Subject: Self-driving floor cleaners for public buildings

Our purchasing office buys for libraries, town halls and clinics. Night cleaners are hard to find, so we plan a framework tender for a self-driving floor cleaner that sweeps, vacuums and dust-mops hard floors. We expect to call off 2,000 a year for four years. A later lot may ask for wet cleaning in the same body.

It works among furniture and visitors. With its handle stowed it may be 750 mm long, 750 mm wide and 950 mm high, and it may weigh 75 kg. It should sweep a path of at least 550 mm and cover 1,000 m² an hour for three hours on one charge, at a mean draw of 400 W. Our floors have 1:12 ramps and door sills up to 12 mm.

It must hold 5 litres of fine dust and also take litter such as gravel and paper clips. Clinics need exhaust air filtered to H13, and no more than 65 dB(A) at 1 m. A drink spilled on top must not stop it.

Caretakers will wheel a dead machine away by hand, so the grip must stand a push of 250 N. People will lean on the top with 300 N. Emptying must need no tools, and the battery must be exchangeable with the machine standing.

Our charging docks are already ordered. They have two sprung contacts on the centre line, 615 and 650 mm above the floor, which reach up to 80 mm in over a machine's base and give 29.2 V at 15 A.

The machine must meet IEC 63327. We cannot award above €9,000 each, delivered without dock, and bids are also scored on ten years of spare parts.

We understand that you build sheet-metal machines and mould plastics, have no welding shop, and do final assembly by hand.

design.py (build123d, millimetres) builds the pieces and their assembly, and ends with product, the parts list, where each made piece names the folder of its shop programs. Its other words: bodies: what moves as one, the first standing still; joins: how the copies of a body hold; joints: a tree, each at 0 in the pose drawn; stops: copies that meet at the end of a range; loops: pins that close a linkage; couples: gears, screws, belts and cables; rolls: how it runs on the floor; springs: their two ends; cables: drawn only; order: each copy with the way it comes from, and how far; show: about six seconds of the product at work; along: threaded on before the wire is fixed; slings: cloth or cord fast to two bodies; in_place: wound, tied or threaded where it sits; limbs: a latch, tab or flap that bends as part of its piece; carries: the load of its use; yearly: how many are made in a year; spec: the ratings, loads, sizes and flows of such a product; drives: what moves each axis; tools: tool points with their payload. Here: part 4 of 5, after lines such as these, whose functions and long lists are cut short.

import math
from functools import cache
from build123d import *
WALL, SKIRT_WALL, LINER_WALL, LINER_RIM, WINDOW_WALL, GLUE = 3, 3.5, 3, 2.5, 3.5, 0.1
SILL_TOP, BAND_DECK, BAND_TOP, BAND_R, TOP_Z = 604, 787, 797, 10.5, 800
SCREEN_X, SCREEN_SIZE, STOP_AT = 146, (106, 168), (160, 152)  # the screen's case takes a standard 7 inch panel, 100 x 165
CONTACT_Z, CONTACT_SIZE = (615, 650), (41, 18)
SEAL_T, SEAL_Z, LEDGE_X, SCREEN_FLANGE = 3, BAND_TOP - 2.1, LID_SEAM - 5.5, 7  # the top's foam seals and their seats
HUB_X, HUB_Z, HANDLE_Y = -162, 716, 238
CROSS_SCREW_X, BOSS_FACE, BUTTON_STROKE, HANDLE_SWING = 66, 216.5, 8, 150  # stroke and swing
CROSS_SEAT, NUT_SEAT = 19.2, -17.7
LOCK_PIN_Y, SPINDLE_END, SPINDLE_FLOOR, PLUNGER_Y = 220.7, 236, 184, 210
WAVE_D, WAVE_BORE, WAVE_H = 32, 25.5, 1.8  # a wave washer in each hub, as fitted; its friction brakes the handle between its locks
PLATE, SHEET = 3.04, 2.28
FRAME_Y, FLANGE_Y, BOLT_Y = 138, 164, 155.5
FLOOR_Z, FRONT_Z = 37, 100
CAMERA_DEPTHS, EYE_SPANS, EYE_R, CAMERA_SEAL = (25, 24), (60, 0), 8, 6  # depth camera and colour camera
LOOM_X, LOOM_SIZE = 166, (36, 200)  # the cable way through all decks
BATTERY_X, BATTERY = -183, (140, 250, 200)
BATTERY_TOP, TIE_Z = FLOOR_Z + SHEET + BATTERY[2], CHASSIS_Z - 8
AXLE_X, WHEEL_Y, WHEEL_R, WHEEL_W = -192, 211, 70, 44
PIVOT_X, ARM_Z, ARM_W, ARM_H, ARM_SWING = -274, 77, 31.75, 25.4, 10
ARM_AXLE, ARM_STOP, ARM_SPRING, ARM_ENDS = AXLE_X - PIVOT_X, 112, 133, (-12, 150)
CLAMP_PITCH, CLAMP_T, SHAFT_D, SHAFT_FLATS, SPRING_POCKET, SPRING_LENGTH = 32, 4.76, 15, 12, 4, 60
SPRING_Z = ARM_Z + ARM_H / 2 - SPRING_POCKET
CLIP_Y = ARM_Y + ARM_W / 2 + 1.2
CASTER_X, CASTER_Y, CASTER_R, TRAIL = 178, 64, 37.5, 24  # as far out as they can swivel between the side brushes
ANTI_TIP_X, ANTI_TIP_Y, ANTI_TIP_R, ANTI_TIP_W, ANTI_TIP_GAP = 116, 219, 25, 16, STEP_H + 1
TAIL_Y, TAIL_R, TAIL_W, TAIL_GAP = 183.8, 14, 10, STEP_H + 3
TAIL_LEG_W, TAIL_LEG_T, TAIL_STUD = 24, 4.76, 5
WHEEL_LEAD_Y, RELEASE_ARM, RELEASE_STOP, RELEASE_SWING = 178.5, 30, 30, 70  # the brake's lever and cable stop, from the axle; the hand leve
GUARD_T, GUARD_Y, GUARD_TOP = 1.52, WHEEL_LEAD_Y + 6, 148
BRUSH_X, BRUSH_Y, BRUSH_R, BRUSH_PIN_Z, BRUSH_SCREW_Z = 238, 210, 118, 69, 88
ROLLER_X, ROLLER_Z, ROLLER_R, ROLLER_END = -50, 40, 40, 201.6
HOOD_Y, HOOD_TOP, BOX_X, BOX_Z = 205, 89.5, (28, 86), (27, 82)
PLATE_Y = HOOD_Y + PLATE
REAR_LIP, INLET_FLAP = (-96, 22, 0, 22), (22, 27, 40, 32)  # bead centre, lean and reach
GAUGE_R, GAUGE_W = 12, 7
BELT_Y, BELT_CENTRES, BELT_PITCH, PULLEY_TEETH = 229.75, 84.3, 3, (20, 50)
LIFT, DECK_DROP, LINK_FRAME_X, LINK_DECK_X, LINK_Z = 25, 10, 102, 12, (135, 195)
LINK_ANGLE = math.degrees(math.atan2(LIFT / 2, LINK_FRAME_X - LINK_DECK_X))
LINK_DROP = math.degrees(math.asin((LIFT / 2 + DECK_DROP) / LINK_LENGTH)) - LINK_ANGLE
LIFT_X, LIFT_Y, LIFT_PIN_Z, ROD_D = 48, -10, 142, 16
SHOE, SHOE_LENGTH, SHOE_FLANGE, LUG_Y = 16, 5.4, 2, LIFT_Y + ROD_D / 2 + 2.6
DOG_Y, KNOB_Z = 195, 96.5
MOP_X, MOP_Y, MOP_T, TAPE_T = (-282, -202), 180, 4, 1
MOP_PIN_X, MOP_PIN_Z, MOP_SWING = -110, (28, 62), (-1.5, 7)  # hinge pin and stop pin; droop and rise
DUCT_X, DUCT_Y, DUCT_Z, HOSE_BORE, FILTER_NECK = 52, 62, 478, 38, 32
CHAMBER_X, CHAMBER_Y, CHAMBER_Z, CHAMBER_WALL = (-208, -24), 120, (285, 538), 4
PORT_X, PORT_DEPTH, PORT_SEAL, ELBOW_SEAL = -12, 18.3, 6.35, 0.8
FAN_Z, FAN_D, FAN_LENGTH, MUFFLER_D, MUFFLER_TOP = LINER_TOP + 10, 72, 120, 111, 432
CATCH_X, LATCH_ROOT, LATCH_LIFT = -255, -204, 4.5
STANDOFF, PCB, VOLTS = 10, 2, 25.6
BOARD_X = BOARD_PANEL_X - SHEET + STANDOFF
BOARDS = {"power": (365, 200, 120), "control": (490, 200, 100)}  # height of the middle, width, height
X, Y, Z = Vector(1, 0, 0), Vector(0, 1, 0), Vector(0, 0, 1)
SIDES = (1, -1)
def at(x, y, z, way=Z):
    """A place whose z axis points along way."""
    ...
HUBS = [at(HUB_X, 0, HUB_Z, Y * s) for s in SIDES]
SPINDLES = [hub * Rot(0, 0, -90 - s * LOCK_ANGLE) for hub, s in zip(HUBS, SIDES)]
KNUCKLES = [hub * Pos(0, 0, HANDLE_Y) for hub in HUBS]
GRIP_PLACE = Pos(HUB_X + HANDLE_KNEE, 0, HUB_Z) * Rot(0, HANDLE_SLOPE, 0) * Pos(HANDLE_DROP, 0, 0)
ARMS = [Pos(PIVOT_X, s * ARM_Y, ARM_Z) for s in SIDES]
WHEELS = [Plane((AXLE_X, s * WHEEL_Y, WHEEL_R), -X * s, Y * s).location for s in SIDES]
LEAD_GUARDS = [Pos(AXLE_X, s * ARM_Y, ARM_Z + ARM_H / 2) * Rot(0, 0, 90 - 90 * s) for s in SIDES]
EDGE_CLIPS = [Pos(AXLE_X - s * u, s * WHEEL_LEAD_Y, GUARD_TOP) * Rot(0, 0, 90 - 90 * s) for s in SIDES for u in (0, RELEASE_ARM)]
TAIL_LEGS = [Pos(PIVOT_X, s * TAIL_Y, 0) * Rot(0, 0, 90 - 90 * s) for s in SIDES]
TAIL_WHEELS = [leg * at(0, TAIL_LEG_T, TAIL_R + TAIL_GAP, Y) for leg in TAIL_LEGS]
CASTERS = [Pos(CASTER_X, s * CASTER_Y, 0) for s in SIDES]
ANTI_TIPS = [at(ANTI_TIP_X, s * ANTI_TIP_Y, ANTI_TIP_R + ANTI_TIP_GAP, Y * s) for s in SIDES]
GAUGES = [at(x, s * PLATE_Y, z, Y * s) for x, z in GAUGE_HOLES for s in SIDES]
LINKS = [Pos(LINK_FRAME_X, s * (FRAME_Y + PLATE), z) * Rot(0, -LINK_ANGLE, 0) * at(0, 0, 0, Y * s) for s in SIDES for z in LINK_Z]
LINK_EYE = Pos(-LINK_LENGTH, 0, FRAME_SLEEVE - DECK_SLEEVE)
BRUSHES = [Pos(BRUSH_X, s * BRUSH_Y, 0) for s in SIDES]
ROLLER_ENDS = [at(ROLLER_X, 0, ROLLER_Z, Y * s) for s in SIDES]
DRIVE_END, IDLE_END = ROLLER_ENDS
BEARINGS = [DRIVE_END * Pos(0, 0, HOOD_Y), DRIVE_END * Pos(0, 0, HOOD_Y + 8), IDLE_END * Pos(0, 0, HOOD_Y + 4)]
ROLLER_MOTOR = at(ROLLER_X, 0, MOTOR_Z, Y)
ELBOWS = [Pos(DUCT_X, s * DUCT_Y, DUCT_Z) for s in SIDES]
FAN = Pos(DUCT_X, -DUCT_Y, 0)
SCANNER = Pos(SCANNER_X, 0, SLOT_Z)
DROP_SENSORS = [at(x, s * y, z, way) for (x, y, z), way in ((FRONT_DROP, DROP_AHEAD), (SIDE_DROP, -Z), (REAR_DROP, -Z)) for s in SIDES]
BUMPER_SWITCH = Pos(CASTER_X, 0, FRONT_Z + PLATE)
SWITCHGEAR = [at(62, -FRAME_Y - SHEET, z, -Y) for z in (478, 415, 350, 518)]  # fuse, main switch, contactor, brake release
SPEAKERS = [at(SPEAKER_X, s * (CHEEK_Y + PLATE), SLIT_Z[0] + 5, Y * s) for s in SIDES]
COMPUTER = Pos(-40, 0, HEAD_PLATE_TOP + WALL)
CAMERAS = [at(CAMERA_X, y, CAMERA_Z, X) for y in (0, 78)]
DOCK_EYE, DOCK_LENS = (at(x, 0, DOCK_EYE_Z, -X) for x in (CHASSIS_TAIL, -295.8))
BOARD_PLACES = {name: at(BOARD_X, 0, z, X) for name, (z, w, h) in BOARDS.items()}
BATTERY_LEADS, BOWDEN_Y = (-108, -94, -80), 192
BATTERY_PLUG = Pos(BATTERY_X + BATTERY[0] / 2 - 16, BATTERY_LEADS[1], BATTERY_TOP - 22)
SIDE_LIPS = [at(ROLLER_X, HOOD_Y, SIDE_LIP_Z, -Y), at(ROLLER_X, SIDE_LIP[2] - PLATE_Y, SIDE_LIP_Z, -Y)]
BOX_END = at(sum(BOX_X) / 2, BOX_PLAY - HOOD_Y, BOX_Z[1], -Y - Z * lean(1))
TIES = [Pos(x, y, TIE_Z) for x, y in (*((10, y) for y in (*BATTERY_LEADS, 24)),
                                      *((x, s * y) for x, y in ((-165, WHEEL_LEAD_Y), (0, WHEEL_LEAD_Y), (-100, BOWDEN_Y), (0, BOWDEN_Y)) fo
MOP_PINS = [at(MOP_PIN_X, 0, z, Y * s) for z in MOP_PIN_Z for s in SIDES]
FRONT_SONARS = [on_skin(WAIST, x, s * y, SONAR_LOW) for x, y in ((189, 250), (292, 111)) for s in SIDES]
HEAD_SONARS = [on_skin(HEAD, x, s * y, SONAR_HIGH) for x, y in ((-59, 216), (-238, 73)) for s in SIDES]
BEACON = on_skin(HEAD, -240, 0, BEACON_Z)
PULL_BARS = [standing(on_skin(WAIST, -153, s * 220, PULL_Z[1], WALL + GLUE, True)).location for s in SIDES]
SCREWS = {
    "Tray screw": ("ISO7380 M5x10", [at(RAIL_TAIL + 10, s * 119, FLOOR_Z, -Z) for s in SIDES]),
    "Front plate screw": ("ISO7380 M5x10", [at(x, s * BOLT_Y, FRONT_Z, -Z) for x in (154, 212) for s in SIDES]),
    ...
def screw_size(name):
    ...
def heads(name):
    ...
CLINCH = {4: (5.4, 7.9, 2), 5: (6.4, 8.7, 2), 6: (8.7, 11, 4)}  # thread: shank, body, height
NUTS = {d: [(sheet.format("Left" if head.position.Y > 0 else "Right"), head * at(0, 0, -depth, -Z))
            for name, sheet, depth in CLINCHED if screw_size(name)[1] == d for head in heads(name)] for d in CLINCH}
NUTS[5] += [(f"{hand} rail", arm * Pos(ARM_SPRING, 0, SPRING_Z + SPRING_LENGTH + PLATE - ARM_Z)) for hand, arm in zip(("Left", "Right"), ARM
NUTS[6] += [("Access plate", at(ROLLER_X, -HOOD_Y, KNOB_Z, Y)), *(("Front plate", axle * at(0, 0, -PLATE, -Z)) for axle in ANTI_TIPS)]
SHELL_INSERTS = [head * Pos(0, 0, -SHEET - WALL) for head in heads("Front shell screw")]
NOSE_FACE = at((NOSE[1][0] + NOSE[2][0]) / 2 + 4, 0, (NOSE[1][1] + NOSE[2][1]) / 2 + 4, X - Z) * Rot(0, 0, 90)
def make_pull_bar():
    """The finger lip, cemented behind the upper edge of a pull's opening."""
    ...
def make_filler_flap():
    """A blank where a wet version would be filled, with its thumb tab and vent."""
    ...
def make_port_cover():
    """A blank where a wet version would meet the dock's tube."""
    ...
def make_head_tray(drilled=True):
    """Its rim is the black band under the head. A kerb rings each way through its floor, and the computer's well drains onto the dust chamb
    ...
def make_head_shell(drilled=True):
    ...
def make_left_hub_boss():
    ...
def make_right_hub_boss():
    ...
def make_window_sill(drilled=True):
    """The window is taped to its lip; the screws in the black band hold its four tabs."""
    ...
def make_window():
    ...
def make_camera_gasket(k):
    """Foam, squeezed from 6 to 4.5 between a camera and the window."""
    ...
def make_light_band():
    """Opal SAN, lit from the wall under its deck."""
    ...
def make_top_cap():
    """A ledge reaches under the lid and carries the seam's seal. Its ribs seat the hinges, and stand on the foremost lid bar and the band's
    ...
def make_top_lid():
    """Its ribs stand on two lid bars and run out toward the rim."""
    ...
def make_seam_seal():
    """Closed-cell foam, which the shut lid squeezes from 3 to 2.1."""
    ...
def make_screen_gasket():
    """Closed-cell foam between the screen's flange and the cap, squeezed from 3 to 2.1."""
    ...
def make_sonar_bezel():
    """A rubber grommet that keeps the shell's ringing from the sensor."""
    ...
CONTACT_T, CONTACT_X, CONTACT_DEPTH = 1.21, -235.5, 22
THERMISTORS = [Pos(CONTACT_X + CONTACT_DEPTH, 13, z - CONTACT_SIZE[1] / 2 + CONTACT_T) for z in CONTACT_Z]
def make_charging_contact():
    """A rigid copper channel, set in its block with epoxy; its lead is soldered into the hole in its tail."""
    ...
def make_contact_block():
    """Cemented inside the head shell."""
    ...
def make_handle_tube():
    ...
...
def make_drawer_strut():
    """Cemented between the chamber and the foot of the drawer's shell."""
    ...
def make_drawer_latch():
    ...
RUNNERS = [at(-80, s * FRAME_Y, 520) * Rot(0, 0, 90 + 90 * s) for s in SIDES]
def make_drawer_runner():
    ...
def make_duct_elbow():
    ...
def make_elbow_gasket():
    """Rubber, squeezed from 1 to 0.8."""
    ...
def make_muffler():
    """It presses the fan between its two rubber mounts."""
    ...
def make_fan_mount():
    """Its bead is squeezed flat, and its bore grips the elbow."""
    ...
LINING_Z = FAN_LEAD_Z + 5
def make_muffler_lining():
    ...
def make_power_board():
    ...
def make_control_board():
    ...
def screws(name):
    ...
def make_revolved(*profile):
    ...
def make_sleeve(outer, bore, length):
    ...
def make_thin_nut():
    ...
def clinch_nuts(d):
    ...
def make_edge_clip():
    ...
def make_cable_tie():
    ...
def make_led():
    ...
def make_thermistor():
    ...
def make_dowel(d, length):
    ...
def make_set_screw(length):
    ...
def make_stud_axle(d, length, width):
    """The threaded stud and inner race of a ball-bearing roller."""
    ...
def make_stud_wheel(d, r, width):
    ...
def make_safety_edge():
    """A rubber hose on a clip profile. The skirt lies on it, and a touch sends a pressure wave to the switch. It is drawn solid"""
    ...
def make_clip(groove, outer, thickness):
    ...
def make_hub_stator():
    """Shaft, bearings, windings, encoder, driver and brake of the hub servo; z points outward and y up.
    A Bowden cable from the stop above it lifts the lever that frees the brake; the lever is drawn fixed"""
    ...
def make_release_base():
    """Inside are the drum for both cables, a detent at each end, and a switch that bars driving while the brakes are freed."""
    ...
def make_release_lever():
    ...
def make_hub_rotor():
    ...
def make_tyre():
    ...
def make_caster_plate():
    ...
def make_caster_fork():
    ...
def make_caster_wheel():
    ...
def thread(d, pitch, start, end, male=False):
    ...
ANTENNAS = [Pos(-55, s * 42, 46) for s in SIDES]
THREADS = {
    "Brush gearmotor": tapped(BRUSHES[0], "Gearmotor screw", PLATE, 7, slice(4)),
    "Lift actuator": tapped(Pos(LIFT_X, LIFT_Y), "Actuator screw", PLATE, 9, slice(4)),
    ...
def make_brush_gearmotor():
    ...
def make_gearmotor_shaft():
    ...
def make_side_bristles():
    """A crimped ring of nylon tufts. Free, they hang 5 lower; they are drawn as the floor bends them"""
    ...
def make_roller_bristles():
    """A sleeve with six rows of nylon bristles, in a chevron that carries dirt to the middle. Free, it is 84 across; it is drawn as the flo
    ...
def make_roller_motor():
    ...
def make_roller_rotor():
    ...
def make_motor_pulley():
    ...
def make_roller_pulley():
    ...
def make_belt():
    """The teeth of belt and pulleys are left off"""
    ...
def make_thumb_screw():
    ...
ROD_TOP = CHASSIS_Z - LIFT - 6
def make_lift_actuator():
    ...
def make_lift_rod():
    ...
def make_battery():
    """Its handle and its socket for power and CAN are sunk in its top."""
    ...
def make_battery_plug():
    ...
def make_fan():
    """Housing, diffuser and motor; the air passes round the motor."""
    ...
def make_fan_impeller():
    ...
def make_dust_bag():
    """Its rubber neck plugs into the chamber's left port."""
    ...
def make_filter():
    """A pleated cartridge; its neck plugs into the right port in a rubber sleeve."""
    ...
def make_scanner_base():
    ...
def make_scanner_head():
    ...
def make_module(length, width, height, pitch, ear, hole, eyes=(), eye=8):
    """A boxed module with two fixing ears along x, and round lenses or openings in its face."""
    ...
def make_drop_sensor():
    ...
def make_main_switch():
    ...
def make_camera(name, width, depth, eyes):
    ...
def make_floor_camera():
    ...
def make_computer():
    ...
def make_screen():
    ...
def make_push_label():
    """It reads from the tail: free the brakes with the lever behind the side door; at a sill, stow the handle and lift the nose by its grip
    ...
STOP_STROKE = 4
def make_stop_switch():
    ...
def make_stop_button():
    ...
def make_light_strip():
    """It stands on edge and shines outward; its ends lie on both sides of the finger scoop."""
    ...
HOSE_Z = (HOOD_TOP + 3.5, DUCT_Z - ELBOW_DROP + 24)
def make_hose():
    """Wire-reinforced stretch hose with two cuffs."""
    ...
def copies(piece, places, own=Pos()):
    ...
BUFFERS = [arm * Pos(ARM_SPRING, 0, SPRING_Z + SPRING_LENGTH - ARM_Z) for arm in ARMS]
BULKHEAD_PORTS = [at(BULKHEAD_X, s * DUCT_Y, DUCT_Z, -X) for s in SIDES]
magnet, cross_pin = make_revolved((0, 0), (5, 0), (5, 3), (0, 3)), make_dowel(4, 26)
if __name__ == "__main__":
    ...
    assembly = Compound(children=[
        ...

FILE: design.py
        *copies(make_pull_bar(), PULL_BARS),  # Pull bar
        Pos() * make_filler_flap(),  # Filler flap-1
        Pos() * make_port_cover(),  # Port cover-1
        Pos() * make_head_tray(),  # Head tray-1
        *copies(make_revolved((2, -6), (2.5, -6), (2.5, 0), (2, 0)), SHELL_INSERTS),  # Shell insert
        Pos() * make_head_shell(),  # Head shell-1
        Pos() * make_left_hub_boss(),  # Left hub boss-1
        Pos() * make_right_hub_boss(),  # Right hub boss-1
        Pos() * make_window_sill(),  # Window sill-1
        Pos() * make_window(),  # Window-1
        Pos() * make_light_band(),  # Light band-1
        Pos() * make_light_strip(),  # Light strip-1
        Pos() * make_top_cap(),  # Top cap-1
        Pos() * make_top_lid(),  # Top lid-1
        Pos(-170, 0, TOP_Z) * make_push_label(),  # Push label-1
        Pos(LEDGE_X, 0, SEAL_Z) * make_seam_seal(),  # Seam seal-1
        Pos(SCREEN_X, 0, SEAL_Z) * make_screen_gasket(),  # Screen gasket-1
        *copies(make_sonar_bezel(), FRONT_SONARS + HEAD_SONARS),  # Sonar bezel
        *copies(make_revolved((0, 1.5), (10, 1.5, 0.5), (10, -8), (11, -8), (11, -20), (0, -20)), FRONT_SONARS + HEAD_SONARS),  # Sonar
        *copies(make_charging_contact(), [Pos(CONTACT_X, 0, z) for z in CONTACT_Z]),  # Charging contact
        *copies(make_thermistor(), THERMISTORS),  # Contact thermistor
        Pos() * make_contact_block(),  # Contact block-1
        BEACON * Pos(0, 0, -8) * make_led(),  # Dock beacon-1
        Pos(SCREEN_X, 0, TOP_Z) * make_screen(),  # Screen-1
        Pos(*STOP_AT, TOP_Z) * make_stop_switch(),  # Stop switch-1
        Pos(*STOP_AT, TOP_Z) * make_stop_button(),  # Stop button-1
        Pos(*STOP_AT, BAND_TOP - 6) * make_sleeve(29, 22, 6),  # Stop ring nut-1
        Pos(HUB_X, 0, HUB_Z) * make_handle_tube(),  # Handle tube-1
        GRIP_PLACE * make_handle_grip(),  # Handle grip-1
        *copies(make_handle_knuckle(), KNUCKLES),  # Handle knuckle
        *copies(make_thin_nut(), KNUCKLES, at(CROSS_SCREW_X, 0, NUT_SEAT, -Z)),  # Cross nut
        *copies(make_handle_spindle(), SPINDLES),  # Handle spindle
        *copies(make_sleeve(WAVE_D, WAVE_BORE, WAVE_H), HUBS, Pos(0, 0, CIRCLIP_Y - WAVE_H)),  # Wave washer
        *copies(make_clip(23.9, 30, 1.2), HUBS, Pos(0, 0, CIRCLIP_Y)),  # Handle circlip
        *copies(make_lock_plunger(), SPINDLES),  # Lock plunger
        *copies(make_dowel(6, 36), SPINDLES, at(0, -13, LOCK_PIN_Y, Y)),  # Lock pin
        *copies(make_sleeve(11, 9, PLUNGER_Y - SPINDLE_FLOOR), HUBS, Pos(0, 0, SPINDLE_FLOOR)),  # Lock spring
        *copies(make_handle_button(), HUBS, Pos(0, 0, BUTTON_FACE)),  # Handle button
        at(PIVOT_X, 0, ARM_Z, Y) * make_pivot_shaft(),  # Pivot shaft-1
        *copies(make_wheel_arm(), ARMS),  # Wheel arm
        *copies(make_revolved((6.01, 1), (10, 1), (10, 0), (7.01, 0), (7.01, -12), (6.01, -12)), [a * at(0, s * ARM_W / 2, 0, Y * s) for a in ARMS for s in SIDES]),  # Arm bush
        *copies(make_clip(9, 18.5, 1.1), [at(PIVOT_X, s * CLIP_Y, ARM_Z, Y * s) for s in SIDES]),  # Arm clip
        *copies(make_shaft_clamp(), ARMS, Pos(ARM_AXLE, 0, ARM_SLOT_TOP - SHAFT_FLATS - CLAMP_T)),  # Shaft clamp
        *copies(make_sleeve(24, 19, SPRING_LENGTH), ARMS, Pos(ARM_SPRING, 0, SPRING_Z - ARM_Z)),  # Wheel spring
        *copies(make_revolved((0, -1.5), (10, -1.5), (10, -4), (7, -20), (0, -20)), BUFFERS),  # Spring buffer
        *copies(make_revolved((0, 8), (2.5, 8), (2.5, 0), (9, 0), (9, -1.5), (0, -1.5)), BUFFERS),  # Buffer stud
        *copies(make_hub_stator(), WHEELS),  # Hub stator
        *copies(make_hub_rotor(), WHEELS),  # Hub rotor
        *copies(make_tyre(), WHEELS),  # Tyre
        *copies(make_lead_guard(), LEAD_GUARDS),  # Lead guard
        *copies(make_edge_clip(), EDGE_CLIPS),  # Edge clip
        *copies(make_tail_leg(), TAIL_LEGS),  # Tail leg
        *copies(make_stud_axle(6, TAIL_STUD, TAIL_W), TAIL_WHEELS),  # Tail axle
        *copies(make_stud_wheel(6, TAIL_R, TAIL_W), TAIL_WHEELS),  # Tail wheel
        *copies(make_caster_plate(), CASTERS),  # Caster plate
        *copies(make_caster_fork(), CASTERS),  # Caster fork
        *copies(make_caster_wheel(), CASTERS, at(-TRAIL, 0, CASTER_R, Y)),  # Caster wheel
        *copies(make_stud_axle(6, 9, ANTI_TIP_W), ANTI_TIPS),  # Anti-tip axle
        *copies(make_stud_wheel(6, ANTI_TIP_R, ANTI_TIP_W), ANTI_TIPS),  # Anti-tip wheel
        Pos() * make_safety_edge(),  # Safety edge-1
        BUMPER_SWITCH * make_module(36, 56, 24, 46, 2.5, 3.4),  # Bumper switch-1
        *copies(make_brush_gearmotor(), BRUSHES),  # Brush gearmotor
        *copies(make_gearmotor_shaft(), BRUSHES),  # Gearmotor shaft
        *copies(make_brush_driver(), BRUSHES),  # Brush driver
        *copies(make_set_screw(5), [*(b * at(8, 0, BRUSH_SCREW_Z, X) for b in BRUSHES), ROLLER_MOTOR * at(0, -8.5, BELT_Y - 10, -Y)]),  # Set screw
        *copies(cross_pin, BRUSHES, at(0, -13, BRUSH_PIN_Z, Y)),  # Brush pin
        *copies(make_brush_hub(), BRUSHES),  # Brush hub
        *copies(magnet, BRUSHES, Pos(0, 0, DRIVER_Z[0] - 3)),  # Brush magnet
        *copies(make_side_bristles(), BRUSHES),  # Side bristles
        Pos() * make_roller_hood(),  # Roller hood-1
        Pos(REAR_LIP[0], 0, REAR_LIP[1]) * make_floor_lip(),  # Floor lip-1
        Pos(INLET_FLAP[0], 0, INLET_FLAP[1]) * Rot(0, INLET_FLAP[2], 0) * make_inlet_flap(),  # Inlet flap-1
        *copies(make_stud_axle(5, 5, GAUGE_W), GAUGES[:2]),  # Gauge axle
        *copies(make_stud_wheel(5, GAUGE_R, GAUGE_W), GAUGES[:2]),  # Gauge wheel
        Pos() * make_drive_plate(),  # Drive plate-1
        Pos() * make_access_plate(),  # Access plate-1
        Pos() * make_deck_carrier(),  # Deck carrier-1
        *copies(make_lift_link(), LINKS),  # Lift link
        *copies(make_frame_sleeve(), LINKS),  # Frame sleeve
        *copies(make_deck_sleeve(), LINKS, LINK_EYE),  # Deck sleeve
        Pos(LIFT_X, LIFT_Y) * make_lift_actuator(),  # Lift actuator-1
        Pos(LIFT_X, LIFT_Y) * make_lift_rod(),  # Lift rod-1
        at(LIFT_X, LIFT_Y - ROD_D / 2, LIFT_PIN_Z, Y) * make_dowel(6, 24),  # Lift pin-1
        at(LIFT_X, LUG_Y, LIFT_PIN_Z, Y) * make_lift_shoe(),  # Lift shoe-1
        DRIVE_END * make_bearing_housing(),  # Bearing housing-1
        *copies(make_revolved((8.6, 0), (14, 0), (14, 8), (8.6, 8)), BEARINGS),  # Bearing outer
        *copies(make_sleeve(17.1, BEARING_BORE, 8), BEARINGS),  # Bearing inner
        BEARINGS[2] * make_sleeve(30, 27.98, 8),  # Tolerance ring-1
        DRIVE_END * make_drive_stub(),  # Drive stub-1
        IDLE_END * make_idle_stub(),  # Idle stub-1
        *copies(cross_pin, ROLLER_ENDS, at(0, -13, DOG_Y, Y)),  # Roller pin
        DRIVE_END * make_roller_core(),  # Roller core-1
        *copies(make_roller_plug(), ROLLER_ENDS, Pos(0, 0, ROLLER_END)),  # Roller plug
        DRIVE_END * make_roller_bristles(),  # Roller bristles-1
        IDLE_END * Pos(0, 0, PLATE_Y) * make_end_cover(),  # End cover-1
        at(ROLLER_X, -PLATE_Y - WALL, KNOB_Z, -Y) * make_thumb_screw(),  # Thumb screw-1
        ROLLER_MOTOR * make_roller_motor(),  # Roller motor-1
        ROLLER_MOTOR * make_roller_rotor(),  # Roller rotor-1
        ROLLER_MOTOR * Pos(0, 0, BELT_Y) * make_motor_pulley(),  # Motor pulley-1
        DRIVE_END * Pos(0, 0, BELT_Y) * make_roller_pulley(),  # Roller pulley-1
        DRIVE_END * at(0, -STUB_FLAT - 12, BELT_Y, -Y) * make_set_screw(12),  # Pulley set screw-1
        DRIVE_END * Pos(0, 0, BELT_Y) * make_belt(),  # Belt-1
        Pos() * make_belt_guard(),  # Belt guard-1
        Pos() * make_debris_box(),  # Debris box-1
        BOX_END * make_box_seal(),  # Box seal-1
        *copies(make_side_lip(), SIDE_LIPS),  # Side lip
        Pos(DUCT_X, DUCT_Y, HOOD_TOP) * make_hose_spigot(),  # Hose spigot-1
        Pos(DUCT_X, DUCT_Y, HOSE_Z[0]) * make_hose(),  # Hose-1
        *copies(make_sleeve(HOSE_BORE + 6, HOSE_BORE + 4, 12), [Pos(DUCT_X, DUCT_Y, z) for z in (HOSE_Z[0], HOSE_Z[1] - 17)]),  # Hose clip
        Pos() * make_mop_plate(),  # Mop plate-1
        Pos(0, 0, MOP_T + TAPE_T) * mop_layer(TAPE_T),  # Hook tape-1
        Pos(0, 0, MOP_T) * mop_layer(TAPE_T),  # Loop tape-1
        Pos() * make_mop_cloth(),  # Mop cloth-1
        *copies(make_mop_pin(), MOP_PINS),  # Mop pin
        Pos() * make_dust_chamber(),  # Dust chamber-1
        Pos() * make_chamber_cover(),  # Chamber cover-1
        Pos(0, 0, COVER_Z - 7) * make_cover_gasket(),  # Cover gasket-1
        *copies(make_port_gasket(), BULKHEAD_PORTS),  # Port gasket
        Pos() * make_drawer_strut(),  # Drawer strut-1
        Pos() * make_drawer_latch(),  # Drawer latch-1
        *copies(make_drawer_runner(), RUNNERS),  # Drawer runner
        Pos() * make_dust_bag(),  # Dust bag-1
        CHAMBER_PORTS[1] * make_filter(),  # Filter-1
        CHAMBER_PORTS[1] * Pos(0, 0, -PORT_DEPTH) * make_sleeve(HOSE_BORE + 1.4, FILTER_NECK, 11),  # Filter sleeve-1
        *copies(make_duct_elbow(), ELBOWS),  # Duct elbow
        *copies(make_elbow_gasket(), BULKHEAD_PORTS, Pos(0, 0, -SHEET - 1)),  # Elbow gasket
        FAN * make_muffler(),  # Muffler-1
        FAN * Pos(0, 0, LINING_Z) * make_muffler_lining(),  # Muffler lining-1
        *copies(make_fan_mount(), [FAN * at(0, 0, FAN_Z), FAN * at(0, 0, FAN_Z + FAN_LENGTH, -Z)]),  # Fan mount
        FAN * Pos(0, 0, FAN_Z) * make_fan(),  # Fan-1
        FAN * Pos(0, 0, FAN_Z) * make_fan_impeller(),  # Fan impeller-1
        Pos(BATTERY_X, 0, FLOOR_Z + SHEET) * make_battery(),  # Battery-1
        BATTERY_PLUG * make_battery_plug(),  # Battery plug-1
        SWITCHGEAR[0] * make_module(50, 26, 24, 64, 4, 4.5),  # Main fuse-1
        SWITCHGEAR[1] * make_main_switch(),  # Main switch-1
        SWITCHGEAR[2] * make_module(50, 44, 48, 64, 4, 4.5),  # Contactor-1
        SWITCHGEAR[3] * make_release_base(),  # Release base-1
        SWITCHGEAR[3] * make_release_lever(),  # Release lever-1
        BOARD_PLACES["power"] * make_power_board(),  # Power board-1
        BOARD_PLACES["control"] * make_control_board(),  # Control board-1
        *copies(make_sleeve(4.2, 3, STANDOFF), heads("Board screw"), Pos(0, 0, -PCB - STANDOFF)),  # Standoff
        COMPUTER * make_computer(),  # Computer-1
        *copies(make_revolved((0, -6), (3, -6), (3, 0), (5, 0), (4, 105, 3), (0, 105)), [COMPUTER * p for p in ANTENNAS]),  # Antenna
        SCANNER * make_scanner_base(),  # Scanner base-1
        SCANNER * make_scanner_head(),  # Scanner head-1
        CAMERAS[0] * make_camera("Depth camera", 90, CAMERA_DEPTHS[0], (-27, 0, 27)),  # Depth camera-1
        CAMERAS[1] * make_camera("Colour camera", 32, CAMERA_DEPTHS[1], (0,)),  # Colour camera-1
        CAMERAS[0] * Pos(0, 0, CAMERA_DEPTHS[0]) * make_camera_gasket(0),  # Camera gasket-1
        CAMERAS[1] * Pos(0, 0, CAMERA_DEPTHS[1]) * make_camera_gasket(1),  # Lens gasket-1
        NOSE_FACE * make_floor_camera(),  # Floor camera-1
        DOCK_EYE * make_module(28, 24, 16, 38, 2, 3.4, (0,), 12),  # Dock camera-1
        *copies(make_drop_sensor(), DROP_SENSORS, Rot(0, 0, 90)),  # Drop sensor
        *copies(make_module(56, 28, 30, 66, 2.5, 3.4, (-13, 13), 22), SPEAKERS),  # Speaker
        *copies(make_cable_tie(), TIES),  # Cable tie
        *clinch_nuts(4),  # Clinch nut M4
        *clinch_nuts(5),  # Clinch nut M5
        *clinch_nuts(6),  # Clinch nut M6
        *screws("Tray screw"),  # Tray screw
        *screws("Front plate screw"),  # Front plate screw
        *screws("Beam screw"),  # Beam screw
        *screws("Caster screw"),  # Caster screw
        *screws("Gearmotor screw"),  # Gearmotor screw
        *screws("Drop sensor screw"),  # Drop sensor screw
        *screws("Clamp screw"),  # Clamp screw
        *screws("Sensor arm screw"),  # Sensor arm screw
        *screws("Lead guard screw"),  # Lead guard screw
        *screws("Tail leg screw"),  # Tail leg screw
        *screws("Hatch screw"),  # Hatch screw
        *screws("Head tray screw"),  # Head tray screw
        *screws("Lid bar screw"),  # Lid bar screw
        *screws("Left lip screw"),  # Left lip screw
        *screws("Right lip screw"),  # Right lip screw
        *screws("Chassis screw"),  # Chassis screw
        *screws("Actuator screw"),  # Actuator screw
        *screws("Dock camera screw"),  # Dock camera screw
        *screws("Skirt screw"),  # Skirt screw
        *screws("Slot screw"),  # Slot screw
        *screws("Liner screw"),  # Liner screw
        *screws("Scanner screw"),  # Scanner screw
        *screws("Tower screw"),  # Tower screw
        *screws("Bulkhead screw"),  # Bulkhead screw
        *screws("Board panel screw"),  # Board panel screw
        *screws("Runner screw"),  # Runner screw
        *screws("Switchgear screw"),  # Switchgear screw
        *screws("Board screw"),  # Board screw
        *screws("Elbow screw"),  # Elbow screw
        *screws("Muffler screw"),  # Muffler screw
        *screws("Head plate screw"),  # Head plate screw
        *screws("Front shell screw"),  # Front shell screw
        *screws("Cheek screw"),  # Cheek screw
        *screws("Computer screw"),  # Computer screw
        *screws("Mast screw"),  # Mast screw
        *screws("Camera screw"),  # Camera screw
        *screws("Speaker screw"),  # Speaker screw
        *screws("Head screw"),  # Head screw
        *screws("Band screw"),  # Band screw
        *screws("Spindle screw"),  # Spindle screw
        *screws("Top screw"),  # Top screw
        *screws("Cap screw"),  # Cap screw
        *screws("Screen screw"),  # Screen screw
        *screws("Lid hinge screw"),  # Lid hinge screw
        *screws("Lid screw"),  # Lid screw
        *screws("Stay screw"),  # Stay screw
        *screws("Door hinge screw"),  # Door hinge screw
        *screws("Door screw"),  # Door screw
        *screws("Drawer screw"),  # Drawer screw
        *screws("Latch screw"),  # Latch screw
        *screws("Cross screw"),  # Cross screw
        *screws("Hood screw"),  # Hood screw
        *screws("Carrier screw"),  # Carrier screw
        *screws("Spigot screw"),  # Spigot screw
        *screws("Housing screw"),  # Housing screw
        *screws("Motor screw"),  # Motor screw
        *screws("Guard screw"),  # Guard screw
        *screws("Bumper screw"),  # Bumper screw
        *screws("Arm stop screw"),  # Arm stop screw
        *screws("Frame pivot screw"),  # Frame pivot screw
        *screws("Deck pivot screw"),  # Deck pivot screw
        *screws("Mop hinge screw"),  # Mop hinge screw
        *screws("Mop stop screw"),  # Mop stop screw
    ])


# ======== Product
def every(name, count=0):
    return [f"{name}-{k + 1}" for k in range(count or len(heads(name)))]


def nth(k, *names):
    return [f"{name}-{k}" for name in names]


def two(k, name):
    """The two copies of the left (1) or right (2) side."""
    return [f"{name}-{2 * k - 1}", f"{name}-{2 * k}"]


def made(material, finish, *names, **more):
    return {name: {"folder": name.lower().replace(" ", "_"), "material": material, "finish": finish, **more} for name in names}


def unit(title, *parts, **more):
    """A bought unit; each part is (name, material, finish, grams)."""
    return {name: {"bought": title, "material": material, "finish": finish, "grams": grams, **({"threads": THREADS[name]} if name in THREADS else {}), **more}
            for name, material, finish, grams in parts}


def put(names, way, travel=60):
    return {"put": [names] if isinstance(names, str) else names, "from": list(way), "travel": travel}


def lead(names, *moves):
    return {"put": [names] if isinstance(names, str) else names, "path": [list(move) for move in moves]}


def along(pairs, way=1, travel=40):
    """Each copy goes in along the axis of its place; those with one axis go in together."""
    steps = {}
    for name, place in pairs:
        steps.setdefault(tuple(round(v * way, 4) + 0 for v in place.z_axis.direction), []).append(name)
    return [put(names, axis, travel) for axis, names in steps.items()]


def each_along(name, places, first=1, way=1, travel=40):
    return along(((f"{name}-{k}", place) for k, place in enumerate(places, first)), way, travel)


NUT_COPIES = [(f"Clinch nut M{d}-{k}", sheet, place) for d in CLINCH for k, (sheet, place) in enumerate(NUTS[d], 1)]


def clinch(sheet):
    """The nuts below the front plate's level, then those above it."""
    levels = [[(name, place) for name, holder, place in NUT_COPIES if holder == sheet and (place.position.Z > FRONT_Z) == above] for above in (False, True)]
    return [first(f"{sheet}-1"), *(step for nuts in levels for step in along(nuts, travel=10))]


def with_nuts(sheet, way, travel=60):
    return group(f"{sheet.lower()} with nuts", clinch(sheet), way, travel)


def drive_in(*names):
    return [step for name in names for step in each_along(name, heads(name), travel=screw_size(name)[2] + 4)]


def group(name, steps, way, travel, **more):
    return [{"group": name, "steps": steps}, {**put("@" + name, way, travel), **more}]


def drop_sensor(k):
    way = DROP_SENSORS[k - 1].z_axis.direction
    return [put(f"Drop sensor-{k}", way, 20), put(every("Drop sensor screw")[2 * k - 2:2 * k], way, 10)]


def first(*names):
    return {"put": list(names)}

def joint(name, on, moves, place, axis=None, kind="hinge", **more):
    return {"name": name, "type": kind, "on": on, "moves": moves, "at": list(place.position), "axis": list(axis or place.z_axis.direction), **more}


def cable(d, *corners, start="frame", held=1, radius=None, finish="black rubber"):
    """A cable through corners, each rounded to three diameters or more. The first corners, as many as held, move with the body start."""
    points = [Vector(c) for c in corners]
    ways = [(b - a).normalized() for a, b in zip(points, points[1:])]
    through = [[start, list(points[0]), list(ways[0])]]
    for k, (point, before, after) in enumerate(zip(points[1:], ways, ways[1:]), 1):
        body, reach = start if k < held else "frame", (radius or 3.3 * d) * math.tan(math.radians(before.get_angle(after)) / 2)
        through += [[body, list(point - before * reach), list(before)], [body, list(point + after * reach), list(after)]] * (reach > 1)
    return {"d": d, "finish": finish, "through": through + [["frame", list(points[-1]), list(ways[-1])]]}


# The boards' keyed sockets: board, and place across and up from its middle
PLUGS = {"supply": ("power", -78, 38), "motor bus": ("power", -84, 4), "coil": ("power", -6, 10), "charge": ("power", -11, 42), "computer": ("power", 44, 47),
         "power link": ("power", 72, 44), "stop": ("power", 82, 22), "right wheel": ("power", -70, -42), "fan": ("power", -22, -42), "roller": ("power", 24, -42),
         "left wheel": ("power", 70, -42), "control link": ("control", 72, -34), "right brush": ("control", -56, -34), "lift": ("control", -10, -34),
         "left brush": ("control", 40, -34), "release": ("control", -86, -12), "battery data": ("control", -86, -26), "front sonar": ("control", -86, 8), "bumper": ("control", 17, -42),
         "head sonar": ("control", -68, 36), "contact heat": ("control", -46, 36), "data": ("control", -8, 36), "light": ("control", 66, 36), "beacon": ("control", 34, 36),
         **{f"drop {k + 1}": ("control", -72 if k % 2 else 90, 16 - 14 * (k // 2)) for k in range(len(DROP_SENSORS))}}
PLUG_X, DOWN_X, UP_X = BOARD_X + PCB, LOOM_X + 10, LOOM_X - 4


def plug(name, x=PLUG_X, z=None):
    board, y, up = PLUGS[name]
    return x, y, BOARDS[board][0] + up if z is None else z


def from_below(name, z, x=DOWN_X):
    return plug(name, x, z), plug(name, x), plug(name)


def from_above(name, z):
    return from_below(name, z, UP_X)


def behind(place, *depths):
    return [(place * Pos(0, 0, -d)).position for d in depths]


def battery_loop(k):
    """Slack that lets the plug be pulled up out of the hatch and laid aside."""
    return [(x, BATTERY_LEADS[k], z) for x, z in ((BATTERY_PLUG.position.X + 12, TIE_Z), (-85, TIE_Z), (-85, 170), (-30, 170), (-30, TIE_Z), (100, TIE_Z))]


def wheel_lead(s, hand):
    """Clipped to the lead guard; its loop for the suspension lies above the tyre and bows away from it."""
    y = s * WHEEL_LEAD_Y
    loop = [(AXLE_X, y, WHEEL_R + 12), (AXLE_X, y, GUARD_TOP + 10), (AXLE_X - 32, y - s * 18, 202)]
    return cable(6, *loop, *((x, y, z) for x, z in ((AXLE_X, TIE_Z), (80, TIE_Z), (130, 210), (DOWN_X, 210))), *from_below(f"{hand} wheel", 210), start=f"{hand} arm", held=2)


def release_cable(s, hand):
    """A Bowden cable from a brake to the lever behind the service door."""
    x, y, z, riser = AXLE_X - s * RELEASE_ARM, s * BOWDEN_Y, RELEASE_Z + s * 8, DOWN_X + 4
    return cable(5, (x, s * WHEEL_LEAD_Y, WHEEL_R + RELEASE_STOP), (x, s * WHEEL_LEAD_Y, GUARD_TOP + 8), (x - 12, y, TIE_Z), (60, y, TIE_Z), (riser, y, 172), (riser, s * 66, 172),
                 (riser, s * 66, 340), (riser, GEAR_Y, z), (GEAR_X + 25, GEAR_Y, z), start=f"{hand} arm", held=2, radius=40, finish=GREY)


def lid_stay(s):
    """A cord that is taut when the lid is open, and spares the hinges; it hangs behind the rear lid bar. Its eyelets, under a stay screw and a top screw, are left off"""
    eye = heads("Top screw")[s < 0].position + Z * 2.5
    return cable(1.5, heads("Stay screw")[s < 0].position - Z * 2, (-150, s * 105, 625), (-140, s * 120, 625), eye - Y * s * 16, eye, start="lid", held=2, finish=BLACK)


def to_computer(y, z=596):
    return (95, y, z), (COMPUTER.position.X + 75, y, z)


HANDS = ((1, 1, "left"), (2, -1, "right"))
GEAR_Y, GEAR_X = -FRAME_Y - SHEET - 15, SWITCHGEAR[0].position.X
SONAR_SLACK = ((205, 0, 440), (205, 0, 480), (205, -30, 480), (205, -30, 320), (205, -60, 320))  # so that its leads are plugged before the front shell slides on
CAMERA_SLACK = ((222, 30, 500), (222, 30, 360), (222, 60, 360), (195, 60, 530))
FUSE_Z, SWITCH_Z, CONTACTOR_Z, RELEASE_Z = (p.position.Z for p in SWITCHGEAR)
WHITE, BLACK, ORANGE, YELLOW, GREY = "#eef1f5 plastic", "#111214 plastic", "#e8813a plastic", "#e6b822 plastic", "#5c6166 plastic"
LINK_NAMES = [f"{hand} {level} link" for k, s, hand in HANDS for level in ("lower", "upper")]

product = {
    "name": "Commercial floor cleaning robot",
    "yearly": 2000,
    "pieces": {
        **made("mild steel S235", "zinc steel", "Left rail", "Right rail", "Battery tray", "Sensor arm", "Lead guard", "Front plate", "Chassis plate", "Left tower", "Right tower", "Bulkhead",
               "Board panel", "Head plate", "Left cheek", "Right cheek", "Camera mast", "Shaft clamp", "Deck carrier"),
        **made("mild steel S235", "black paint", "Drive plate", "Access plate", "Mop plate", "Tail leg"),
        **made("aluminium 5052-H32", "aluminium", "Battery cover"),
        **made("ABS", WHITE, "Skirt", "Service panel", "Front shell", "Service door", "Door post", "Camera hood", "Drawer shell", "Filler flap", "Port cover", "Head shell",
               "Left hub boss", "Right hub boss", "Window sill", "Top cap", "Top lid"),
        **made("ABS", BLACK, "Slot liner", "Battery hatch", "Head tray", "Belt guard", "Hose spigot", "Duct elbow"),
        **made("ABS V0", BLACK, "Contact block", "Muffler"),
        **made("ABS", ORANGE, "Left pull", "Right pull", "Handle button"),
        **made("ABS", YELLOW, "Pull bar"),
        **made("ABS", GREY, "Dust chamber", "Chamber cover", "Drawer strut", "Debris box"),
        **made("PC", "#050506 plastic", "Window", "Dock window"),
        **made("SAN", "#7fe6e6 plastic", "Light band"),
        **made("PA6", "#8b9096 plastic", "Brush hub"),
        **made("PA6-GF30", BLACK, "Lift link", "Roller plug", "End cover"),
        **made("acetal (POM)", YELLOW, "Drawer latch"),
        **made("acetal (POM)", BLACK, "Drawer runner", "Lift shoe"),
        **made("TPE", "#6a8088 plastic", "Handle grip"),
        **made("rubber EPDM", "black rubber", "Sonar bezel", "Fan mount", "Floor lip", "Side lip", "Inlet flap", "Elbow gasket"),
        **made("foam", "black rubber", "Cover gasket", "Port gasket", "Camera gasket", "Lens gasket", "Muffler lining", "Battery pad", "Box seal", "Seam seal", "Screen gasket"),
        **made("fabric", "#2b2d31 fabric", "Mop cloth"),
        **made("copper", "copper", "Charging contact"),
        **made("aluminium 6063-T6", "aluminium", "Handle tube", "Roller core"),
        **made("aluminium 6063-T6", "black anodised aluminium", "Roller hood"),
        **made("aluminium 6061-T6", "aluminium", "Wheel arm", "Bearing housing", "Lid bar"),
        **made("aluminium A380", "#eef1f5 paint", "Handle knuckle"),
        **made("stainless steel 303", "stainless steel", "Handle spindle", "Lock plunger", "Drive stub", "Idle stub"),
        **made("alloy steel 42CrMo4", "zinc steel", "Pivot shaft"),
        **made("free-cutting steel 11SMnPb30", "zinc steel", "Brush driver", "Frame sleeve", "Deck sleeve", "Mop pin"),
        **made("spring steel", "blackened steel", "Wheel spring", "Lock spring"),
        **made("FR4", "green plastic", "Power board", "Control board"),
        **{name: {"bought": standard, "finish": "zinc steel"} for name, (standard, places) in SCREWS.items()},
        **{name: {"bought": standard} for name, standard in (
            ("Panel magnet", "MAGNET 10x3"), ("Brush magnet", "MAGNET 10x3"),
            ("Brush pin", "ISO2338 4x26"), ("Roller pin", "ISO2338 4x26"), ("Arm clip", "DIN6799 9"), ("Set screw", "ISO4026 M4x5"),
            ("Pulley set screw", "ISO4026 M4x12"), ("Bearing outer", "BEARING 6001"), ("Bearing inner", "BEARING 6001"), ("Standoff", "STANDOFF M3x10"), ("Dock beacon", "LED 5"),
            ("Cross nut", "ISO4035 M5"), ("Shell insert", "INSERT M4x6"))},
        **{f"Clinch nut M{d}": {"bought": f"CLINCH M{d}"} for d in CLINCH},
        **unit("hardened dowel pin ISO 8734 6 x 36", ("Lock pin", "bearing steel 100Cr6", "steel", 8)),
        **unit("tolerance ring 28 x 30 x 8", ("Tolerance ring", "spring steel", "steel", 2)),  # its waves are drawn as a plain sleeve
        **unit("self-adhesive mount with cable tie", ("Cable tie", "PA6", BLACK, 1)),
        **unit("edge clip with cable tie", ("Edge clip", "PA6", BLACK, 1)),
        **unit("brake release lever with detent, switch and two Bowden cables", ("Release base", "PA6", BLACK, 70), ("Release lever", "PA6", YELLOW, 8)),
        **unit("hub servo motor 24 V 150 W, 140 mm, with encoder, CAN driver and spring-applied brake 6 N m 8 W with cable release, IP65", ("Hub stator", "steel", "steel", 1750),
               ("Hub rotor", "aluminium", "black paint", 1050), ("Tyre", "polyurethane", "#a9805a plastic", 210)),
        **unit("swivel castor 75 mm, soft tread 75 Shore A, plate 62 x 62, 60 kg", ("Caster plate", "steel", "zinc steel", 140), ("Caster fork", "steel", "black paint", 140), ("Caster wheel", "polyurethane", BLACK, 100)),
        **unit("ball-bearing roller 50 x 16 on an M6 stud", ("Anti-tip axle", "steel", "zinc steel", 11), threads=[thread(6, 1, (0, 0, 0), (0, 0, -9), True)]),
        **unit("ball-bearing roller 50 x 16 on an M6 stud", ("Anti-tip wheel", "polyurethane", "#8b9096 plastic", 45)),
        **unit("ball-bearing roller 28 x 10 on an M6 stud", ("Tail axle", "steel", "zinc steel", 8), threads=[thread(6, 1, (0, 0, 0), (0, 0, -TAIL_STUD), True)]),
        **unit("ball-bearing roller 28 x 10 on an M6 stud", ("Tail wheel", "polyurethane", BLACK, 14)),
        **unit("ball-bearing roller 24 x 7 on an M5 stud", ("Gauge axle", "steel", "zinc steel", 4), threads=[thread(5, 0.8, (0, 0, 0), (0, 0, -5), True)]),
        **unit("ball-bearing roller 24 x 7 on an M5 stud", ("Gauge wheel", "polyurethane", GREY, 4)),
        **unit("clip-on safety edge for pressure-wave switches, 800 long", ("Safety edge", "rubber", "black rubber", 110)),
        **unit("pressure-wave switch 3 mbar, 24 V, 2 s hold, three NC relay contacts 2 A", ("Bumper switch", "ABS", BLACK, 50)),
        **unit("self-adhesive hook tape with sew-on loop tape, 80 wide", ("Hook tape", "fabric", BLACK, 12), ("Loop tape", "fabric", BLACK, 9)),
        **unit("planetary gear motor 42 mm, 24 V 15 W, 30:1, sealed output, with Hall speed sensor", ("Brush gearmotor", "steel", "steel", 430), ("Gearmotor shaft", "steel", "steel", 20)),
        **unit("brushless motor 57 mm, 24 V 100 W 3000 rpm, with Hall sensors and driver", ("Roller motor", "aluminium", "black paint", 750), ("Roller rotor", "steel", "steel", 250)),
        **unit("lead screw actuator 24 V 12 W, 35 mm, 250 N, self-locking, with limit switches and Hall sensor", ("Lift actuator", "aluminium", "aluminium", 380), ("Lift rod", "steel", "steel", 70)),
        **unit("brushless vacuum motor with fan, 24 V 300 W 50000 rpm, with driver", ("Fan", "aluminium", "aluminium", 480), ("Fan impeller", "aluminium", "aluminium", 70)),
        **unit("laser scanner with spindle motor, 5 V 2 W, 25 m", ("Scanner base", "ABS", BLACK, 30), ("Scanner head", "PC", BLACK, 20)),
        **unit("emergency stop switch 22 mm, two NC contacts", ("Stop switch", "PA6", "#d8dade plastic", 35), threads=[thread(22, 1, (0, 0, 0), (0, 0, -16), True)]),
        **unit("emergency stop switch 22 mm, two NC contacts", ("Stop button", "PA6", "#d81e34 plastic", 10)),
        **unit("ring nut M22x1", ("Stop ring nut", "PA6", BLACK, 2), threads=[thread(22, 1, (0, 0, 0), (0, 0, 6))]),
        **unit("concealed torque hinge 1.1 N m, 100 degrees", ("Hinge base", "zinc", BLACK, 22), ("Hinge neck", "zinc", BLACK, 26)),
        **unit("LiFePO4 battery 25.6 V 50 Ah with BMS protection, thermistor and CAN", ("Battery", "ABS", "#274b8f plastic", 13500)),
        **unit("keyed battery plug 60 A with CAN contacts", ("Battery plug", "PA6", GREY, 40)),
        **unit("MIDI fuse 50 A in holder", ("Main fuse", "PA6", BLACK, 50)),
        **unit("battery isolator switch 100 A", ("Main switch", "PA6", "#c0281e plastic", 120)),
        **unit("surface thermistor NTC 10k", ("Contact thermistor", "PA6", BLACK, 1)),
        **unit("contactor 24 V 80 A", ("Contactor", "PA6", BLACK, 210)),
        **unit("fanless navigation computer 12 V 25 W with radio and inertial sensor", ("Computer", "aluminium", "black anodised aluminium", 850)),
        **unit("stub antenna 2.4 GHz and LTE", ("Antenna", "ABS", BLACK, 10), threads=[thread(6, 0.75, (0, 0, 0), (0, 0, -6), True)]),
        **unit("7 inch touch screen 1024 x 600 with sealing flange, 5 V 3 W", ("Screen", "ABS", "#15151c plastic", 260)),
        **unit("USB depth camera 5 V 2 W", ("Depth camera", "aluminium", GREY, 75)),
        **unit("USB colour camera 5 V 1 W", ("Colour camera", "aluminium", GREY, 30)),
        **unit("USB short-range depth camera 5 V 2 W", ("Floor camera", "ABS", BLACK, 45)),
        **unit("USB docking camera 5 V 1 W", ("Dock camera", "ABS", BLACK, 20)),
        **unit("optical glass window 20 x 2", ("Dock lens", "glass", "#9aa3ab plastic", 2)),
        **unit("printed polycarbonate label 140 x 60, self-adhesive", ("Push label", "PC", YELLOW, 3)),
        **unit("infrared time-of-flight drop sensor, 1 m, 5 V 0.1 W, with socket", ("Drop sensor", "ABS", BLACK, 8)),
        **unit("ultrasonic sensor 20 mm, 5 V 0.1 W", ("Sonar", "ABS", "#a9adb3 plastic", 14)),
        **unit("boxed speaker 8 ohm 3 W", ("Speaker", "ABS", BLACK, 40)),
        **unit("addressable LED strip 5 V 6 W, 10 wide, self-adhesive", ("Light strip", "silicone", "white plastic", 40), flexible=True),
        **unit("timing pulley HTD 3M, 20 teeth, bore 8", ("Motor pulley", "aluminium", "aluminium", 13)),
        **unit("timing pulley HTD 3M, 50 teeth, bore 12", ("Roller pulley", "aluminium", "aluminium", 55)),
        **unit("toothed belt HTD 276-3M-9", ("Belt", "rubber", "black rubber", 7)),
        **unit("conical brush ring 236 mm, nylon bristles", ("Side bristles", "nylon bristle", "#0d0d0e plastic", 70)),
        **unit("spiral brush sleeve 84 x 38 x 398, nylon bristles", ("Roller bristles", "nylon bristle", "#0d0d0e plastic", 170)),
        **unit("polyurethane stretch hose 38 mm", ("Hose", "TPU", GREY, 110), flexible=True),
        **unit("spring hose clip 42 mm", ("Hose clip", "spring steel", "zinc steel", 13)),
        **unit("fleece dust bag 6 L with rubber neck", ("Dust bag", "fabric", "white plastic", 45)),
        **unit("pleated filter cartridge H13, 88 x 150", ("Filter", "card", "#f1ead2 plastic", 135), ("Filter sleeve", "rubber", "black rubber", 5)),
        **unit("flanged polymer bush 12 x 14 x 12", ("Arm bush", "acetal (POM)", GREY, 1)),
        # it grips the wheel spring's end coil
        **unit("conical rubber buffer 20 x 20, M5 stud", ("Spring buffer", "rubber", "black rubber", 5)),
        **unit("conical rubber buffer 20 x 20, M5 stud", ("Buffer stud", "steel", "zinc steel", 4), threads=[thread(5, 0.8, (0, 0, 0), (0, 0, 8), True)]),
        **unit("knurled thumb screw DIN 464 M6 x 10", ("Thumb screw", "stainless steel", "stainless steel", 28), threads=[thread(6, 1, (0, 0, 0), (0, 0, -10), True)]),
        **unit("spring pin ISO 8752 6 x 24", ("Lift pin", "spring steel", "blackened steel", 3)),  # drawn solid
        # squeezed from 2.8 to 1.8; its waves are drawn as a plain ring
        **unit("nested wave washer 25.5 x 32, three turns of 0.4, free height 2.8, 230 N at 1.8", ("Wave washer", "spring steel", "steel", 3)),
        **unit("circlip DIN 471 25 x 1.2", ("Handle circlip", "spring steel", "blackened steel", 2), flexible=True),
    },
    "bodies": {
        "frame": ["Left rail-1"],
        **{f"{hand} arm": [*nth(k, "Wheel arm", "Arm stop screw", "Shaft clamp", "Hub stator", "Lead guard"),
                           *(c for n in (2 * k - 1, 2 * k) for c in nth(n, "Arm bush", "Clamp screw", "Lead guard screw", "Edge clip"))] for k, s, hand in HANDS},
        **{f"{hand} wheel": nth(k, "Hub rotor", "Tyre") for k, s, hand in HANDS},
        **{f"{hand} fork": nth(k, "Caster fork") for k, s, hand in HANDS},
        **{f"{hand} caster": nth(k, "Caster wheel") for k, s, hand in HANDS},
        **{f"{hand} {name.lower()}": nth(k, name) for name in ("Anti-tip wheel", "Tail wheel", "Gauge wheel") for k, s, hand in HANDS},
        **{f"{hand} brush": nth(k, "Gearmotor shaft", "Brush driver", "Set screw", "Brush pin", "Brush hub", "Brush magnet", "Side bristles") for k, s, hand in HANDS},
        **{f"{hand} button": nth(k, "Lock plunger", "Lock pin", "Handle button") for k, s, hand in HANDS},
        **{name: nth(k, "Lift link") for k, name in enumerate(LINK_NAMES, 1)},
        "deck": [*nth(1, "Roller hood", "Drive plate", "Access plate", "Deck carrier", "Bearing housing", "End cover", "Thumb screw", "Roller motor", "Belt", "Belt guard", "Debris box",
                      "Hose spigot", "Hose clip", "Tolerance ring", "Floor lip", "Inlet flap", "Box seal"), *every("Side lip", 2), *every("Deck sleeve", 4), *every("Gauge axle", 2), *every("Mop pin", 4), *every("Bearing outer", 3),
                 *(name for name, sheet, place in NUT_COPIES if sheet in ("Access plate", "Deck carrier")),
                 *(c for name in ("Hood", "Carrier", "Spigot", "Housing", "Motor", "Guard", "Deck pivot", "Mop hinge", "Mop stop", "Left lip", "Right lip") for c in every(name + " screw"))],
        "mop": nth(1, "Mop plate", "Hook tape", "Loop tape", "Mop cloth"),
        "lift rod": nth(1, "Lift rod", "Lift pin"),
        "lift shoe": ["Lift shoe-1"],
        "roller": [*nth(1, "Roller core", "Roller bristles", "Drive stub", "Idle stub", "Roller pulley", "Pulley set screw"), *every("Roller plug", 2), *every("Roller pin", 2), *every("Bearing inner", 3)],
        "roller rotor": ["Roller rotor-1", "Motor pulley-1", "Set screw-3"],
        "impeller": ["Fan impeller-1"],
        "scanner": ["Scanner head-1"],
        "handle": ["Handle tube-1", "Handle grip-1", *every("Handle knuckle", 2), *every("Cross screw"), *every("Cross nut", 2)],
        "stop button": ["Stop button-1"],
        "release lever": ["Release lever-1"],
        "drawer": [*nth(1, "Dust chamber", "Chamber cover", "Cover gasket", "Dust bag", "Filter", "Filter sleeve", "Drawer shell", "Drawer strut", "Drawer latch", "Left pull", "Right pull", "Filler flap",
                        "Port cover"), *every("Pull bar", 2), *every("Drawer screw"), *every("Latch screw")],
        "door": ["Service door-1", "Hinge neck-1", "Hinge neck-2", *every("Door screw")],
        "lid": ["Top lid-1", "Push label-1", "Hinge neck-3", "Hinge neck-4", *every("Lid screw"), *every("Stay screw")],
    },
    "joins": [
        # solvent cement between ABS mouldings
        *([f"{a}-1", f"{b}-1", "glue"] for a, b in (
            ("Door post", "Front shell"), ("Camera hood", "Front shell"), ("Left pull", "Drawer shell"), ("Right pull", "Drawer shell"), ("Filler flap", "Right pull"),
            ("Port cover", "Drawer shell"), ("Drawer strut", "Drawer shell"), ("Drawer strut", "Dust chamber"), ("Left hub boss", "Head shell"), ("Right hub boss", "Head shell"),
            ("Contact block", "Head shell"))),
        # adhesive tape or glue
        *([f"{a}-1", f"{b}-1", "glue"] for a, b in (
            ("Dock window", "Skirt"), ("Dock lens", "Dock window"), ("Camera gasket", "Depth camera"), ("Lens gasket", "Colour camera"),
            ("Window", "Window sill"), ("Light strip", "Light band"), ("Floor camera", "Camera hood"), ("Dock beacon", "Head shell"),
            ("Cover gasket", "Chamber cover"), ("Hook tape", "Mop plate"), ("Roller bristles", "Roller core"), ("Muffler lining", "Muffler"),
            ("Box seal", "Debris box"), ("Seam seal", "Top cap"), ("Screen gasket", "Screen"), ("Push label", "Top lid"))),
        ["Battery plug-1", "Battery-1", "press"], *([f"Edge clip-{k}", f"Lead guard-{(k + 1) // 2}", "clamp"] for k in (1, 2, 3, 4)),
        *([name, "Chassis plate-1", "glue"] for name in every("Cable tie", len(TIES))),
        ["Mop cloth-1", "Loop tape-1", "sew"], ["Safety edge-1", "Front plate-1", "clamp"], ["Lift pin-1", "Lift rod-1", "press"], ["Debris box-1", "Roller hood-1", "rests"],
        *([name, f"{sheet}-1", "press"] for name, sheet, place in NUT_COPIES),
        *(pair for k in (1, 2, 3, 4) for pair in ([f"Panel magnet-{k}", "Service panel-1", "glue"], [f"Panel magnet-{k}", "Chassis plate-1", "magnet"])),
        *(pair for k in (1, 2) for pair in (
            [*nth(k, "Brush magnet", "Brush hub"), "glue"],
            [*nth(k, "Brush magnet", "Brush driver"), "magnet"], [*nth(k, "Side bristles", "Brush hub"), "glue"], [*nth(k, "Brush pin", "Brush driver"), "press"],
            [*nth(k, "Lock pin", "Lock plunger"), "press"], [*nth(k, "Handle button", "Lock plunger"), "press"], [*nth(k, "Contact thermistor", "Charging contact"), "glue"],
            [f"Arm bush-{2 * k - 1}", f"Wheel arm-{k}", "press"], [f"Arm bush-{2 * k}", f"Wheel arm-{k}", "press"], [f"Roller plug-{k}", "Roller core-1", "glue"],
            [f"Battery pad-{k}", "Battery cover-1", "glue"], [f"Shell insert-{k}", "Head tray-1", "press"],
            [f"Port gasket-{k}", "Bulkhead-1", "glue"], [f"Elbow gasket-{k}", "Bulkhead-1", "glue"], [f"Charging contact-{k}", "Contact block-1", "glue"])),
        ["Pull bar-1", "Drawer shell-1", "glue"], ["Pull bar-2", "Filler flap-1", "glue"],
        *([f"Sonar bezel-{k}", "Front shell-1" if k < 5 else "Head shell-1", "snap"] for k in range(1, 9)),
        *([*nth(k, "Sonar", "Sonar bezel"), "press"] for k in range(1, 9)),
        *([name, "Board panel-1", "press"] for name in every("Standoff", 12)),
        *([f"Bearing outer-{k}", seat, "press"] for k, seat in ((1, "Bearing housing-1"), (2, "Bearing housing-1"), (3, "Tolerance ring-1"))),
        ["Tolerance ring-1", "End cover-1", "press"],
        *([f"Bearing inner-{k}", stub, "press"] for k, stub in ((1, "Drive stub-1"), (2, "Drive stub-1"), (3, "Idle stub-1"))),
        ["Roller pin-1", "Drive stub-1", "press"], ["Roller pin-2", "Idle stub-1", "press"],
        ["Handle grip-1", "Handle tube-1", "overmould"], ["Cover gasket-1", "Dust chamber-1", "press"],
        ["Dust bag-1", "Dust chamber-1", "press"], ["Filter sleeve-1", "Dust chamber-1", "press"],
        ["Hose-1", "Duct elbow-1", "press"], ["Hose clip-2", "Hose-1", "clamp"], ["Hose-1", "Hose spigot-1", "press"], ["Hose clip-1", "Hose-1", "clamp"],
    ],
    "joints": [
        *(j for k, s, hand in HANDS for j in (
            # the spring holds the arm on its lower stop, and a bump lifts the wheel 14
            joint(f"{hand} suspension", "frame", f"{hand} arm", ARMS[k - 1], Y, range=[-ARM_SWING, 0]),
            joint(f"{hand} wheel", f"{hand} arm", f"{hand} wheel", WHEELS[k - 1], Y),
            joint(f"{hand} swivel", "frame", f"{hand} fork", CASTERS[k - 1] * Pos(0, 0, FRONT_Z - 12)),
            joint(f"{hand} caster", f"{hand} fork", f"{hand} caster", CASTERS[k - 1] * Pos(-TRAIL, 0, CASTER_R), Y),
            joint(f"{hand} anti-tip wheel", "frame", f"{hand} anti-tip wheel", ANTI_TIPS[k - 1], Y),
            joint(f"{hand} tail wheel", "frame", f"{hand} tail wheel", TAIL_WHEELS[k - 1], Y),
            joint(f"{hand} brush", "frame", f"{hand} brush", BRUSHES[k - 1] * Pos(0, 0, FRONT_Z)),
            joint(f"{hand} button", "frame", f"{hand} button", KNUCKLES[k - 1], -Y * s, "slide", range=[0, BUTTON_STROKE]))),
        # at 0 the pin just takes up the deck; for cleaning it runs right out, and the deck floats on its gauge wheels
        joint("lift", "frame", "lift rod", Pos(LIFT_X, LIFT_Y, ROD_TOP), kind="slide", range=[-DECK_DROP, LIFT], after={"float": 0}),
        *(joint(name, "frame", name, place, Y, range=[-LINK_DROP, 2 * LINK_ANGLE]) for name, place in zip(LINK_NAMES, LINKS)),
        joint("deck", LINK_NAMES[0], "deck", LINKS[0] * LINK_EYE, Y, range=[-2 * LINK_ANGLE, LINK_DROP]),
        joint("float", "deck", "lift shoe", Pos(LIFT_X, LUG_Y + PLATE / 2, LIFT_PIN_Z), -Z, "slide", range=[0, DECK_DROP + LIFT], after={"lift": -DECK_DROP}, holds_by="load"),
        *(joint(f"{hand} gauge wheel", "deck", f"{hand} gauge wheel", GAUGES[k - 1], Y) for k, s, hand in HANDS),
        joint("mop", "deck", "mop", MOP_PINS[0] * Pos(0, 0, MOP_Y), Y, range=list(MOP_SWING), after={"lift": 5, "float": 0}, holds_by="load"),
        joint("roller", "deck", "roller", BEARINGS[0]),
        joint("roller rotor", "deck", "roller rotor", ROLLER_MOTOR * Pos(0, 0, HOOD_Y)),
        joint("fan", "frame", "impeller", FAN * Pos(0, 0, FAN_Z + 80)),
        joint("scanner", "frame", "scanner", SCANNER * Pos(0, 0, 15)),
        joint("handle", "frame", "handle", KNUCKLES[0], -Y, range=[0, HANDLE_SWING], after={"left button": BUTTON_STROKE, "right button": BUTTON_STROKE}, holds_by=["Lock pin-1", "Handle knuckle-1"]),
        joint("stop button", "frame", "stop button", Pos(*STOP_AT, TOP_Z), -Z, "slide", range=[0, STOP_STROKE], holds_by=["Stop switch-1", "Stop button-1"]),
        joint("brake release", "frame", "release lever", SWITCHGEAR[3] * Pos(0, 0, 31), range=[0, RELEASE_SWING], holds_by=["Release base-1", "Release lever-1"]),
        joint("drawer", "frame", "drawer", Pos(-80, 0, CHAMBER_Z[1]), -X, "slide", range=[0, 240], comes_out=True, after={"latch": LATCH_LIFT}),
